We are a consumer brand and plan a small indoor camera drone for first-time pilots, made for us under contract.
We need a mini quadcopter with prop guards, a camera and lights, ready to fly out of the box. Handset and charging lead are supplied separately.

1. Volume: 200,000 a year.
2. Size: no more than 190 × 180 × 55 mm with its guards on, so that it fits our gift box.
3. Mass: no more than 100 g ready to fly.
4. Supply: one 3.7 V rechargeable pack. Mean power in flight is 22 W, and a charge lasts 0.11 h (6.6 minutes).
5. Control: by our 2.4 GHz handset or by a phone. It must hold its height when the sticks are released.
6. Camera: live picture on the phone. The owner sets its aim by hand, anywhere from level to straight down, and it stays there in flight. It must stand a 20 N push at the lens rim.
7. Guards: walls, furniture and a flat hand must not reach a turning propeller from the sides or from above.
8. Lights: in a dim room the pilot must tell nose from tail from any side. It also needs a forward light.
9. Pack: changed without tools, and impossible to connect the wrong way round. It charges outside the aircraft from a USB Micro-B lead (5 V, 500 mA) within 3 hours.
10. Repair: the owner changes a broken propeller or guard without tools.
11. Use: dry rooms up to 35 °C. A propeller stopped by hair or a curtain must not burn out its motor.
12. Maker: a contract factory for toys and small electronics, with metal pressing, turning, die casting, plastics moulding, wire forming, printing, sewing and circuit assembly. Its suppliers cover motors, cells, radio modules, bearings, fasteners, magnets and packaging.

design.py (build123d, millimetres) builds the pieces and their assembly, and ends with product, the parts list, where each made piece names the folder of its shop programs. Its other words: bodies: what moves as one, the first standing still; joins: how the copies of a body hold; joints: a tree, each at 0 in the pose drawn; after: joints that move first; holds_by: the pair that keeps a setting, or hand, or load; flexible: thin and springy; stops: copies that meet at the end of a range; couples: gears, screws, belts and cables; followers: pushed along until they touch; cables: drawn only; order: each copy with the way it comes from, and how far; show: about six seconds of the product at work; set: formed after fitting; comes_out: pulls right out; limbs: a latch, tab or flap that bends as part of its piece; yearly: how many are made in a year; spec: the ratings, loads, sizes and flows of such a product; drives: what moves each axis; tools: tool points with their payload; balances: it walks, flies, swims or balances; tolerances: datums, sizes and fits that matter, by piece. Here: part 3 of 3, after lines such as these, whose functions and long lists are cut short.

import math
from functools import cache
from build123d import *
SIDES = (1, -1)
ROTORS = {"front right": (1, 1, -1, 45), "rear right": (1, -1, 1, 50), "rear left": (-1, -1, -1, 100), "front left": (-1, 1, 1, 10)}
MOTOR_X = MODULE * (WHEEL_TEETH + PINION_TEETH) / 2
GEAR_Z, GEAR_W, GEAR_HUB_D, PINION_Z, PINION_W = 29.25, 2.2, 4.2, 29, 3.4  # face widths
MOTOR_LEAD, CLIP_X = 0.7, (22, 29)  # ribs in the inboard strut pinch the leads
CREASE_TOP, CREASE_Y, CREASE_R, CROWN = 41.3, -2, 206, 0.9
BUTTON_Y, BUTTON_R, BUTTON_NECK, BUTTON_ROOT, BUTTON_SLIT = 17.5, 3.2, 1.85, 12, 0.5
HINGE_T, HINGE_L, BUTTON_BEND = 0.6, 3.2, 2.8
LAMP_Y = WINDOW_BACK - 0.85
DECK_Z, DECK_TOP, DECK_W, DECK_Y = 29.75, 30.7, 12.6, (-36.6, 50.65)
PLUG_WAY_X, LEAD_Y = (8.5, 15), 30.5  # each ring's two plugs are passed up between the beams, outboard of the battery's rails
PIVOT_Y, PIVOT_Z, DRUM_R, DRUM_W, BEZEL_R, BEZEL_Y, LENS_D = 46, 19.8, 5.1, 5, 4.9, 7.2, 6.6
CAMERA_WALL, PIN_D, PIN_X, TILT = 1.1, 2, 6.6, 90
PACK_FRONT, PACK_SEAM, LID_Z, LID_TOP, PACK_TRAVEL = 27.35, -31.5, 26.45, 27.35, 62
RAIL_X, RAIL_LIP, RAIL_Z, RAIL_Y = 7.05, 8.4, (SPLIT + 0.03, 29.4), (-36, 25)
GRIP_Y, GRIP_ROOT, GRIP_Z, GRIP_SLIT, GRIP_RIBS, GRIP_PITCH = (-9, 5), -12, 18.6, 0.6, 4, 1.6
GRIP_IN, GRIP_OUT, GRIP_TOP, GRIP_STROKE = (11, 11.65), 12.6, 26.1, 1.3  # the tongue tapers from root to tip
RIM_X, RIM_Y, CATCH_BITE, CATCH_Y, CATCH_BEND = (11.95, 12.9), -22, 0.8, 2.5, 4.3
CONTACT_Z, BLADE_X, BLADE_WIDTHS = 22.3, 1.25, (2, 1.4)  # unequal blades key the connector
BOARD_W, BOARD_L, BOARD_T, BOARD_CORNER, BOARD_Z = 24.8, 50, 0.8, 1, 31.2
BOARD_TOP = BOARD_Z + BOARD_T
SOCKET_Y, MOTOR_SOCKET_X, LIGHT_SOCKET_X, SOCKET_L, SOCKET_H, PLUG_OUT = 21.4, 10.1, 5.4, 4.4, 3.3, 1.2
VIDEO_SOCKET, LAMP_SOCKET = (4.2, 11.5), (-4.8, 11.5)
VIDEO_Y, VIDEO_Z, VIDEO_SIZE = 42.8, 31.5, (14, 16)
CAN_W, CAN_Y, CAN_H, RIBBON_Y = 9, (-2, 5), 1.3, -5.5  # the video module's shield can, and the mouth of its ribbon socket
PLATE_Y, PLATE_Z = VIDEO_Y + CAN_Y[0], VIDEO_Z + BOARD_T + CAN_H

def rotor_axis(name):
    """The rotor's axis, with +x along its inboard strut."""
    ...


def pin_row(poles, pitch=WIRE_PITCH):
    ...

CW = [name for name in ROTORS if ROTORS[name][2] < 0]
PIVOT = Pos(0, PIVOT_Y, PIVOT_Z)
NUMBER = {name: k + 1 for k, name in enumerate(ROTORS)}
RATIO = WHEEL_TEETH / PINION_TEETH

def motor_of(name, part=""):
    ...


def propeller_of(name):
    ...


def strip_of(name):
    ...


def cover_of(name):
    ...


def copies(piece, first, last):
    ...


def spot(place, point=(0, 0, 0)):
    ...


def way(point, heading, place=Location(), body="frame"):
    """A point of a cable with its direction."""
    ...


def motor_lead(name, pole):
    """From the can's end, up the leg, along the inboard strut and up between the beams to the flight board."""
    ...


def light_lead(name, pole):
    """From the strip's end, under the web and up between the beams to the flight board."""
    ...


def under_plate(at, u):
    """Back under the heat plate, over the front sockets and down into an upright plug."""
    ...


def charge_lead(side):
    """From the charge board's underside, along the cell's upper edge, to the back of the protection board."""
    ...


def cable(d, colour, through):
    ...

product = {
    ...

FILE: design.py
    "joins": [
        # Pinion and gear sit on knurls; the knurl of the motor's shaft is left plain
        *[join for name, k in NUMBER.items() for join in (
            [f"Lower bush-{k}", f"Leg-{k}", "press"], [f"Upper bush-{k}", f"Leg-{k}", "press"], [f"Leg-{k}", f"Upper bush-{k}", "stake"], [motor_of(name), f"Leg-{k}", "press"],
            [f"Pinion-{k}", motor_of(name, " rotor"), "press"], [f"Main gear-{k}", f"Rotor shaft-{k}", "press"], [propeller_of(name), f"Rotor shaft-{k}", "press"],
            [f"Cage-{k}", "Main frame-1", "snap"], [cover_of(name), "Lower shell-1", "press"], [strip_of(name), "Main frame-1", "glue"])],
        ["Lower shell-1", "Main frame-1", "press"],
        *[[copy, "Flight board-1", "solder"] for copy in (*copies("Ring socket", 1, 8), "Headlight socket-1", "Video socket-1", "Power key-1")],
        # The plugs hold by their friction locks, and pull out by hand
        *[[f"Lead plug-{k}", f"Ring socket-{k}", "press"] for k in range(1, 9)],
        ["Lead plug-9", "Headlight socket-1", "press"], ["Video plug-1", "Video socket-1", "press"],
        # Light strips, foam and cell are stuck on by adhesive tape and the heat plate by thermal tape, none of it drawn
        ["Heat plate-1", "Video module-1", "glue"],
        ["Headlight strip-1", "Headlight window-1", "glue"], ["Barometer collar-1", "Flight board-1", "glue"], ["Barometer foam-1", "Barometer collar-1", "glue"],
        ["Camera front-1", "Camera back-1", "glue"], ["Camera module-1", "Camera front-1", "glue"], ["Lens-1", "Camera module-1", "glue"],
        # The lid is moulded with an energy director, which the ultrasonic weld melts into the groove of the case's rim.
        ["Battery lid-1", "Battery case-1", "weld"], ["Cell-1", "Battery case-1", "glue"],
        ["Battery socket-1", "Protection board-1", "solder"], ["Cell-1", "Protection board-1", "solder"], ["Charging socket-1", "Charge board-1", "solder"],
    ],
    "joints": [
        *[{"name": f"{name} rotor", "type": "hinge", "on": "frame", "moves": f"{name} rotor", "at": spot(rotor_axis(name), (0, 0, GEAR_Z)), "axis": [0, 0, ROTORS[name][2]]} for name in ROTORS],
        *[{"name": f"{name} motor", "type": "hinge", "on": "frame", "moves": f"{name} motor", "at": spot(rotor_axis(name), (MOTOR_X, 0, GEAR_Z)), "axis": [0, 0, ROTORS[name][2]]} for name in ROTORS],
        {"name": "camera tilt", "type": "hinge", "on": "frame", "moves": "camera", "at": spot(PIVOT), "axis": [-1, 0, 0], "range": [0, TILT], "holds_by": ["Friction ring-1", "Lower shell-1"]},
        {"name": "battery slide", "type": "slide", "on": "frame", "moves": "battery", "at": [0, 0, RAIL_Z[0]], "axis": [0, -1, 0], "range": [0, PACK_TRAVEL], "comes_out": True,
         "after": {"right catch": CATCH_BEND, "left catch": CATCH_BEND}, "holds_by": ["right catch", "Lower shell-1"]},
        {"name": "key", "type": "slide", "on": "frame", "moves": "key", "at": [0, BUTTON_Y, BOARD_TOP], "axis": [0, 0, -1], "range": [0, 0.3]},
    ],
    "limbs": [
        *[{"name": f"{side} catch", "of": "Battery case-1", "box": [[min(s * 10.4, s * 13.2), GRIP_ROOT + 0.05, GRIP_Z + 0.3], [max(s * 10.4, s * 13.2), GRIP_Y[1] + 0.2, LID_TOP + 0.2]],
           "at": [s * (GRIP_IN[0] + GRIP_OUT) / 2, GRIP_ROOT + 0.05, CONTACT_Z], "axis": [0, 0, s], "range": [0, CATCH_BEND]} for side, s in (("right", 1), ("left", -1))],
        {"name": "power button", "of": "Canopy-1", "box": [[-BUTTON_R - 0.03, BUTTON_ROOT, BOARD_TOP], [BUTTON_R + 0.03, BUTTON_Y + BUTTON_R + 0.03, 43]],
         "at": [0, BUTTON_ROOT, CREASE_TOP], "axis": [-1, 0, 0], "range": [0, BUTTON_BEND]},
    ],
    "followers": [{"joint": "key", "between": ["Power key cap-1", "power button"], "toward": -1}],

    "stops": [{"joint": "camera tilt", "at": 0, "between": ["Camera back-1", "Lower shell-1"]},
              {"joint": "camera tilt", "at": TILT, "between": ["Camera back-1", "Main frame-1"]},
              {"joint": "battery slide", "at": 0, "between": ["Battery case-1", "Lower shell-1"]}],
    "couples": [{"follows": f"{name} motor", "drive": f"{name} rotor", "ratio": -RATIO, "between": [f"Pinion-{k}", f"Main gear-{k}"]} for name, k in NUMBER.items()],
    # The motor gives 0.86 mN m at 1.8 A and 1.1 at 2.3 A, through 31:11 at 90%. Struts and cage cost a tenth of the thrust.
    # At 90 g a rotor hovers at 14,000 rpm, 2.0 mN m and 1.65 A. With the drops in pack and leads it reaches 15,600 rpm on 3.7 V
    # (1.25 x the weight) and 16,700 on a full cell (1.4 x).
    "drives": [{"joint": f"{name} rotor", "by": [motor_of(name), motor_of(name, " rotor")], "rated": 0.0021, "peak": 0.0028, "speed": 93600} for name in ROTORS],
    "tools": [{"on": "Camera front-1", "at": spot(PIVOT, (0, BEZEL_Y, 0)), "payload_kg": 0}],
    # Rails: VBAT, 3.7 V, 6 A in flight and 9.8 A at most, from the cell through the protection board (10 A fuse; short-circuit cut-off at about 18 A), the blades and two 22 AWG leads soldered into the flight board;
    #        3.0 V, 40 mA, from the flight board's regulator, for controller, radio, inertial sensor and barometer (all on that board);
    #        5 V, 0.4 A, from the pack's USB socket to its charge board, which feeds the cell at 4.2 V by two leads through the protection board.
    # Motors: VBAT, one low-side transistor with a flyback diode each, by a pair of 28 AWG leads through leg and inboard strut to a corner socket.
    #         A stalled motor would draw 7 A. Each has a shunt on an input of the controller, which holds it to 2.3 A and stops all four after 0.1 s at that limit
    #         below half duty (a blocked rotor); behind that, each has a 2.5 A fuse.
    # Ring lights: VBAT, 60 mA each, one transistor for the front and one for the rear pair, by a pair of leads to the socket beside the motor's.
    # Headlight: VBAT, 60 mA, its own transistor and pair. Video module: switched VBAT, 0.3 A, and a serial line, by four leads; it feeds the camera by the ribbon.
    # Stop: the power key goes to the controller, whose firmware drops all four gates; pull-downs keep them off. There are no brakes or encoders.
    "cables": [
        *[cable(MOTOR_LEAD, colour, motor_lead(name, pole)) for name in ROTORS for pole, colour in zip(SIDES, ("white", "black") if name in CW else ("red", "blue"))],
        *[cable(0.45, colour, light_lead(name, pole)) for name in ROTORS for pole, colour in zip(SIDES, ("red", "black"))],
        *[cable(0.45, colour, [way((LAMP_SOCKET[0] - 1 + u / 2, LAMP_Y - 0.1, DECK_Z + 1.5), (0, -0.3, 1)), way((LAMP_SOCKET[0] - 1 + u / 2, LAMP_Y - 2.6, PLATE_Z - 0.6), (0, -1, 0)),
                               way((LAMP_SOCKET[0] - 1 + u / 2, PLATE_Y - 2, PLATE_Z - 0.5), (0, -1, 0.1)), *under_plate(LAMP_SOCKET, u)])
          for u, colour in zip(pin_row(2), ("red", "black"))],
        *[cable(0.5, colour, [way((5.3 + u / 2, VIDEO_Y - 5, VIDEO_Z + BOARD_T), (0, -1, 0.6)), *under_plate(VIDEO_SOCKET, u)])
          for u, colour in zip(pin_row(4), ("red", "black", "yellow", "white"))],
        *[cable(1.3, colour, [way((u, LEAD_Y, CONTACT_Z + 2), (0, 0, 1)), way((u, LEAD_Y, BOARD_Z), (0, 0, 1)), way((u, 26.4, 35), (0, -1, 0)), way((u, SOCKET_Y, BOARD_TOP), (0, -0.3, -1))])
          for u, colour in zip(pin_row(2, 2 * BLADE_X), ("red", "black"))],
        *[cable(0.5, colour, charge_lead(side)) for side, colour in zip(SIDES, ("black", "red"))],
        # the camera's ribbon, with a loop in the chin for its tilt; it comes up behind the video module and is plugged in from above
        cable(0.2, "#c8821e", [way((0, -0.6, 2.9), (0, -1, 0.05), PIVOT, "camera"), way((0, -4.6, 3.1), (0, -1, 0), PIVOT, "camera"),
                               way((0, 34.6, 25), (0, 0, 1)), way((0, 39.5, 27.6), (0, 0, 1)), way((0, 33.7, DECK_TOP), (0, 0, 1)),
                               way((0, 35.2, VIDEO_Z + BOARD_T + 0.55), (0, 1, 0)), way((0, VIDEO_Y + RIBBON_Y + 1.8, VIDEO_Z + BOARD_T + 0.55), (0, 1, 0))]),
    ],
    "order": [
        {"put": ["Main frame-1"]},
        {"put": [strip_of(name) for name in ROTORS], "from": [0, 0, -1], "travel": 10},
        *[step for name, k in NUMBER.items() for step in (
            {"group": f"{name} motor with pinion", "steps": [{"put": [motor_of(name), motor_of(name, " rotor")]}, {"put": [f"Pinion-{k}"], "from": [0, 0, 1], "travel": 8}]},
            {"group": f"{name} drive", "steps": [
                {"put": [f"Leg-{k}"]},
                *[{"put": part, "from": [0, 0, 1], "travel": 30} for part in (
                    [f"Lower bush-{k}"], [f"Rotor shaft-{k}"], [f"Upper bush-{k}"], [f"@{name} motor with pinion"], [f"Main gear-{k}"])]]},
            {"put": [f"@{name} drive"], "from": [0, 0, -1], "travel": 15})],
        {"put": copies("Pan screw", 1, 12), "from": [0, 0, -1], "travel": 10},
        {"group": "camera", "steps": [
            {"put": ["Camera front-1"]},
            {"put": ["Camera module-1", "Lens-1"], "from": [0, -1, 0], "travel": 10},
            {"put": ["Camera back-1"], "from": [0, -1, 0], "travel": 10},
            {"put": ["Friction ring-1"], "from": [1, 0, 0], "travel": 5},
            {"put": ["Friction ring-2"], "from": [-1, 0, 0], "travel": 5}]},
        {"group": "underside", "steps": [
            {"put": ["Lower shell-1"]},
            {"put": [cover_of(name) for name in ROTORS], "from": [0, 0, 1], "travel": 10},
            {"put": ["@camera"], "from": [0, 0, 1], "travel": 20},
            {"put": ["Battery blades-1"], "from": [0, 0, 1], "travel": 15}]},
        {"put": ["@underside"], "from": [0, 0, -1], "travel": 35},
        {"put": copies("Countersunk screw", 1, 8), "from": [0, 0, -1], "travel": 10},
        {"group": "controller", "steps": [
            {"put": ["Flight board-1"]},
            {"put": [*copies("Ring socket", 1, 8), "Headlight socket-1", "Video socket-1", "Barometer collar-1"], "from": [0, 0, 1], "travel": 10},
            {"put": ["Barometer foam-1"], "from": [0, 0, 1], "travel": 10},
            {"put": ["Power key-1", "Power key cap-1"], "from": [0, 0, 1], "travel": 10}]},
        {"put": ["@controller"], "from": [0, 0, 1], "travel": 20},
        {"put": copies("Pan screw", 13, 16), "from": [0, 0, 1], "travel": 10},
        {"put": ["Video module-1"], "from": [0, 0, 1], "travel": 15},
        *[{"put": [f"Lead plug-{k + first}" for name, k in NUMBER.items() for first in (0, 4) if ROTORS[name][1] == end],
           "path": [[0, 3.1 * end, 0], [0, 0, 15]]} for end in SIDES],
        {"group": "headlight", "steps": [{"put": ["Headlight window-1"]}, {"put": ["Headlight strip-1"], "from": [0, -1, 0], "travel": 6}]},
        {"put": ["@headlight"], "from": [0, 0, 1], "travel": 15},
        {"put": ["Lead plug-9", "Video plug-1"], "from": [0, 0, 1], "travel": 15},
        {"put": ["Heat plate-1"], "from": [0, 0, 1], "travel": 15},
        {"put": ["Canopy-1"], "from": [0, 0, 1], "travel": 20},
        {"put": [*copies("Countersunk screw", 9, 12), *copies("Pan screw", 17, 18), "Pan screw-21"], "from": [0, 0, -1], "travel": 15},
        {"put": [propeller_of(name) for name in ROTORS], "from": [0, 0, 1], "travel": 15},
        {"put": copies("Cage", 1, 4), "from": [0, 0, 1], "travel": 20},
        {"group": "protection", "steps": [{"put": ["Protection board-1"]}, {"put": ["Battery socket-1"], "from": [0, 1, 0], "travel": 8}, {"put": ["Cell-1"], "from": [0, -1, 0], "travel": 8}]},
        {"group": "charger", "steps": [{"put": ["Charge board-1"]}, {"put": ["Charging socket-1"], "from": [0, 0, 1], "travel": 8}]},
        {"group": "pack", "steps": [
            {"put": ["Battery case-1"]},
            {"put": ["@protection"], "from": [0, 0, 1], "travel": 15},
            {"put": ["Battery lid-1"], "from": [0, 0, 1], "travel": 10},
            {"put": ["@charger"], "from": [0, 0, -1], "travel": 12},
            {"put": ["Battery tail-1"], "from": [0, 0, -1], "travel": 12},
            {"put": copies("Pan screw", 19, 20), "from": [0, 0, -1], "travel": 10}]},
        {"put": ["@pack"], "from": [0, -1, 0], "travel": 90},
    ],
    "show": [
        {"move": {"right catch": CATCH_BEND, "left catch": CATCH_BEND}, "seconds": 0.2},
        {"move": {"battery slide": 45}, "seconds": 0.6},
        {"move": {"battery slide": 0}, "seconds": 0.6},
        {"move": {"right catch": 0, "left catch": 0}, "seconds": 0.1},
        {"move": {"camera tilt": TILT}, "seconds": 0.6},
        {"move": {"camera tilt": 20}, "seconds": 0.5},
        {"move": {"power button": BUTTON_BEND}, "seconds": 0.2},
        {"move": {"power button": 0}, "light": True, "seconds": 0.2},
        {"move": {f"{name} rotor": 2160 for name in ROTORS}, "seconds": 3.5, "steady": True},
    ],
    "spec": {"size": [170, 160, 50], "grams": 81, "volts": 3.7, "watts": 22, "run_hours": 0.11,
             "loads": [{"joint": "camera tilt", "newtons": 20}]},
}
